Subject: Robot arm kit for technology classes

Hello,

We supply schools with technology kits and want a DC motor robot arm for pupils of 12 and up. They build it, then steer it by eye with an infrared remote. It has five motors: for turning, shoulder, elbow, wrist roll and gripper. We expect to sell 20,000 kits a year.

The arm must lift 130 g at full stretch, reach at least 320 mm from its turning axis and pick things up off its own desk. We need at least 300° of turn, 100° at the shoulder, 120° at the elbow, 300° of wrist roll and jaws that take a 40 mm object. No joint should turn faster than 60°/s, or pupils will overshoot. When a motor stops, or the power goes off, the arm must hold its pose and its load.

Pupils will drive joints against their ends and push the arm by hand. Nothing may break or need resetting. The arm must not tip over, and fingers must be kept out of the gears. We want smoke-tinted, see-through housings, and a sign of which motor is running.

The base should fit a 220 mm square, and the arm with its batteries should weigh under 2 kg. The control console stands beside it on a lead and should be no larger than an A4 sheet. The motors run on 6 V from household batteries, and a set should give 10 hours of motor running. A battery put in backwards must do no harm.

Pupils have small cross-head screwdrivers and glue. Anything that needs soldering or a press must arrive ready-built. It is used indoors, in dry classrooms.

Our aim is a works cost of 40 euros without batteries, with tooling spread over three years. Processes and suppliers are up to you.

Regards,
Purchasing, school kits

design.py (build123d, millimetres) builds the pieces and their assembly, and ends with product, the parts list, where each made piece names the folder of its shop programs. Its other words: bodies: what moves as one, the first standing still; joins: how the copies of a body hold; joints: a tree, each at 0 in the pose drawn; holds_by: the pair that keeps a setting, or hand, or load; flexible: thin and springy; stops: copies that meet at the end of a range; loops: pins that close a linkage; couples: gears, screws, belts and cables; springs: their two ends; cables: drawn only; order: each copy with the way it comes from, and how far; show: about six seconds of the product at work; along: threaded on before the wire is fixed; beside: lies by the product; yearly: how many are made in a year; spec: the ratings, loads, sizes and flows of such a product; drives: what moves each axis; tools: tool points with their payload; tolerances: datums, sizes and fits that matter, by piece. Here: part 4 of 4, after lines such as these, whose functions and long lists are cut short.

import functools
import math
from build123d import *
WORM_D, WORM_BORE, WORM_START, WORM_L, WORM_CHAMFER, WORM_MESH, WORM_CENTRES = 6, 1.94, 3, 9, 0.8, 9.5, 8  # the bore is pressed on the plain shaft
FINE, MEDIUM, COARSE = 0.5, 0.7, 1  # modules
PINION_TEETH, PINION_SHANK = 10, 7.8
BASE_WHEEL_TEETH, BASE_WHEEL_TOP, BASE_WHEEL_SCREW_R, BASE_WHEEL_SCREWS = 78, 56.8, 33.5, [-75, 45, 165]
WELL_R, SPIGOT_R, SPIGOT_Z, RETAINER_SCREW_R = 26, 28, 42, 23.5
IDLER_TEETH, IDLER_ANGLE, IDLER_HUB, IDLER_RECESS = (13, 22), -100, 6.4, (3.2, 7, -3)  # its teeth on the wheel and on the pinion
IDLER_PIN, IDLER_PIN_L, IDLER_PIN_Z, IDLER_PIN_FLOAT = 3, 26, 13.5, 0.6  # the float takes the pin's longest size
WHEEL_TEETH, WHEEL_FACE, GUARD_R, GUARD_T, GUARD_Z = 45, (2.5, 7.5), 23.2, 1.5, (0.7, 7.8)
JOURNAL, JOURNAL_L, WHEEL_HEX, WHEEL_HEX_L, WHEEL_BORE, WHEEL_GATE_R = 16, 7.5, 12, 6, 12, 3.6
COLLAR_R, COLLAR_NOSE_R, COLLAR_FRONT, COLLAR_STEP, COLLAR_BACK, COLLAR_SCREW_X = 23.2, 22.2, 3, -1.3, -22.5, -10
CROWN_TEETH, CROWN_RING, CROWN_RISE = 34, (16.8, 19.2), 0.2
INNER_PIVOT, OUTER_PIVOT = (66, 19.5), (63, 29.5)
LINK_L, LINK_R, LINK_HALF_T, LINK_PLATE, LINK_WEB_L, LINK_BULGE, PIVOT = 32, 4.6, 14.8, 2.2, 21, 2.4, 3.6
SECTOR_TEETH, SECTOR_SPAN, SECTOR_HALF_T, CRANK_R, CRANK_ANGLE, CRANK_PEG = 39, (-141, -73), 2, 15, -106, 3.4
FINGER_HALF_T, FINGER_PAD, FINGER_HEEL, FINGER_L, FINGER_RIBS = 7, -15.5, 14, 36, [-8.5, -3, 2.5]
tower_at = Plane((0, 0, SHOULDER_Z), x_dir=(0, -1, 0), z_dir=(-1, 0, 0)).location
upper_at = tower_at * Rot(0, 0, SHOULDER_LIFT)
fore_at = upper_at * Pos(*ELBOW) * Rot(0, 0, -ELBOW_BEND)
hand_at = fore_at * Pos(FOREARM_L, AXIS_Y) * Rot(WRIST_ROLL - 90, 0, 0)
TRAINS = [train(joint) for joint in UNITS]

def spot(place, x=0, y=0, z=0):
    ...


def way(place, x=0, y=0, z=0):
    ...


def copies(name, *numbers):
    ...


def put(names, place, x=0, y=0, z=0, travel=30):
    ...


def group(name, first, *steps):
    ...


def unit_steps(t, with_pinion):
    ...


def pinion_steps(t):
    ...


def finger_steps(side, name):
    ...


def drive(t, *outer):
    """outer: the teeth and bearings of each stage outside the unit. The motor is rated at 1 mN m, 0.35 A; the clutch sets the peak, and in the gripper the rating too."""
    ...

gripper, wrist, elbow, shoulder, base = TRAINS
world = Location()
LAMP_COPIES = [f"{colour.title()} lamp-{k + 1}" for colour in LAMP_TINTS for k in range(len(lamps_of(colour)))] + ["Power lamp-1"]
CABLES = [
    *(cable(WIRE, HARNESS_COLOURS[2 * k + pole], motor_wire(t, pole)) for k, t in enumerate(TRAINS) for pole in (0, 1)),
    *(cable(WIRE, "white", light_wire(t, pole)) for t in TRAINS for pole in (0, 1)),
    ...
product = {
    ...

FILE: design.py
    "drives": [
        drive(base, ((PINION_TEETH, BASE_WHEEL_TEETH), (PINION_SHANK, 2 * SPIGOT_R))),
        drive(shoulder, ((PINION_TEETH, IDLER_TEETH[1]), (PINION_SHANK, IDLER_PIN)), ((IDLER_TEETH[0], WHEEL_TEETH), (IDLER_PIN, WHEEL_BORE))),
        drive(elbow, ((PINION_TEETH, WHEEL_TEETH), (PINION_SHANK, JOURNAL))),
        drive(wrist, ((PINION_TEETH, CROWN_TEETH), (PINION_SHANK, 2 * COLLAR_R))),
        drive(gripper, ((PINION_TEETH, 2 * CRANK_R / COARSE), (PINION_SHANK, PIVOT)), ((SECTOR_TEETH, SECTOR_TEETH), (PIVOT, PIVOT))),
    ],
    "tools": [{"on": "Upper hand-1", "at": spot(hand_at, INNER_PIVOT[0] + LINK_L + FINGER_L - 4), "payload_kg": 0.13}],
    "cables": CABLES,
    "order": [
        *(step for t in TRAINS for step in unit_steps(t, t["joint"] in ("gripper", "wrist"))),
        finger_steps(-1, "Left"), finger_steps(1, "Right"),
        group("hand", "Upper hand-1",
              *(put(name, hand_at, z=-1, travel=45) for name in ("Gripper light-1", "Rack-1", "@gripper unit", "@left finger", "@right finger", "Lower hand-1", "Palm screw-2")),
              put("Palm screw-1", hand_at, z=1), put("Wrist collar-1", hand_at, x=-1), put("Collar screw-1", hand_at, z=1)),
        group("forearm", "Right forearm-1", put("Wrist light-1", fore_at, z=1), put("@hand", fore_at, z=1, travel=70),
              {"put": ["@wrist unit"], "path": [way(fore_at, x=-7), way(fore_at, z=50)]},  # its nose slides into the crown, up to the two ribs
              put("Left forearm-1", fore_at, z=1, travel=40), put(copies("Forearm screw", 1, 2, 3, 4), fore_at, z=-1)),
        group("elbow wheel", "Joint wheel-2", put("Wheel guard-2", upper_at, z=-1)),
        group("shoulder wheel", "Joint wheel-1", put("Wheel guard-1", upper_at, z=-1), put("Shoulder guard-1", upper_at, z=1)),
        group("arm", "Left upper arm-1", put("Elbow light-1", upper_at, z=-1), put("@elbow wheel", upper_at, z=1), put("@forearm", upper_at, z=-1, travel=70),
              put("Wheel screw-2", upper_at, z=1, travel=35),
              *(put(name, upper_at, z=-1, travel=60) for name in ("@elbow unit", "Right upper arm-1", copies("Upper arm screw", 1, 2, 3, 4))),
              put("@shoulder wheel", upper_at, z=1), put("Wheel screw-1", upper_at, z=1, travel=35), *pinion_steps(elbow),
              *(put(name, upper_at, z=1) for name in ("Wheel guard-3", "Elbow hood-1", "Hood screw-1"))),
        group("left cheek", "Left cheek-1", put("Shoulder light-1", tower_at, z=-1)),
        group("tower", "Tower core-1", put("@shoulder unit", tower_at, z=-1, travel=60), put(copies("Shoulder unit screw", 1, 2), tower_at, z=1), *pinion_steps(shoulder),
              *(put(name, tower_at, z=1, travel=60) for name in ("@arm", "Idler pin-1", "Idler-1", "@left cheek", copies("Left cheek screw", 1, 2))),
              *(put(name, tower_at, z=-1, travel=40) for name in ("Right cheek-1", copies("Right cheek screw", 1, 2)))),
        group("turret", "Turntable-1", put("Base light-1", world, z=1), put("@base unit", world, z=1), put(copies("Base unit screw", 1, 2), world, z=-1), *pinion_steps(base),
              put("@tower", world, z=1, travel=45), put(copies("Tower screw", 1, 2, 3, 4), world, z=-1)),
        {"put": ["Base shell-1"]},
        *(put(name, world, z=1) for name in ("Base wheel-1", copies("Base wheel screw", 1, 2, 3), "@turret")),
        *(put(name, world, z=-1, travel=50) for name in (
            "Retainer-1", copies("Retainer screw", 1, 2, 3), "Junction board-1", copies("Junction screw", 1, 2), "Harness clip-1", "Clip washer-1", "Clip screw-1", copies("Cell contact", *range(1, 9)),
            copies("Contact screw", *range(1, 9)), copies("D cell", 1, 2, 3, 4), "Base floor-1", copies("Floor screw", 1, 2, 3, 4), copies("Foot", *range(1, 9)))),
        put("Plinth-1", world, z=1),
        *(put(name, world, z=-1) for name in (LAMP_COPIES, copies("Driver board", 1, 2, 3), copies("Driver screw", *range(1, 7)), "Harness clip-2", "Clip washer-2", "Clip screw-2")),
        *(put(name, world, z=1) for name in ("Processor board-1", copies("Processor screw", 1, 2), "Battery lid-1", copies("AA cell", 1, 2, 3, 4), ["Battery box-1", "Switch knob-1"])),
        put("Remote-1", world, z=1),
    ],
    "show": [
        {"move": {"shoulder": 40, "elbow": -50, "base": -35, "gripper": 9}, "seconds": 1.2},
        {"move": {"shoulder": 17, "elbow": -42}, "seconds": 0.8},
        {"move": {"gripper": -30}, "seconds": 0.6},
        {"move": {"shoulder": 70, "elbow": -20}, "seconds": 1},
        {"move": {"base": 60, "wrist": 170, "elbow": -70, "shoulder": 45}, "seconds": 1.4},
        {"move": {"gripper": 9}, "seconds": 0.5},
        {"move": {"base": 0, "shoulder": 0, "elbow": 0, "wrist": 0, "gripper": 0}, "seconds": 1.2},
    ],
    "tolerances": {"Worm": {"features": [{"at": [0, 0, WORM_L / 2], "size": [-0.032, 0.032]}]}},  # the bore grips the motor's shaft over its whole band
    "beside": ["Remote-1", "Plinth-1"],
    # 1,050 g for the arm and 560 g for its four D cells; 160 g for the console's boards and battery box is an estimate
    "spec": {"grams": 1770, "volts": 6},
}
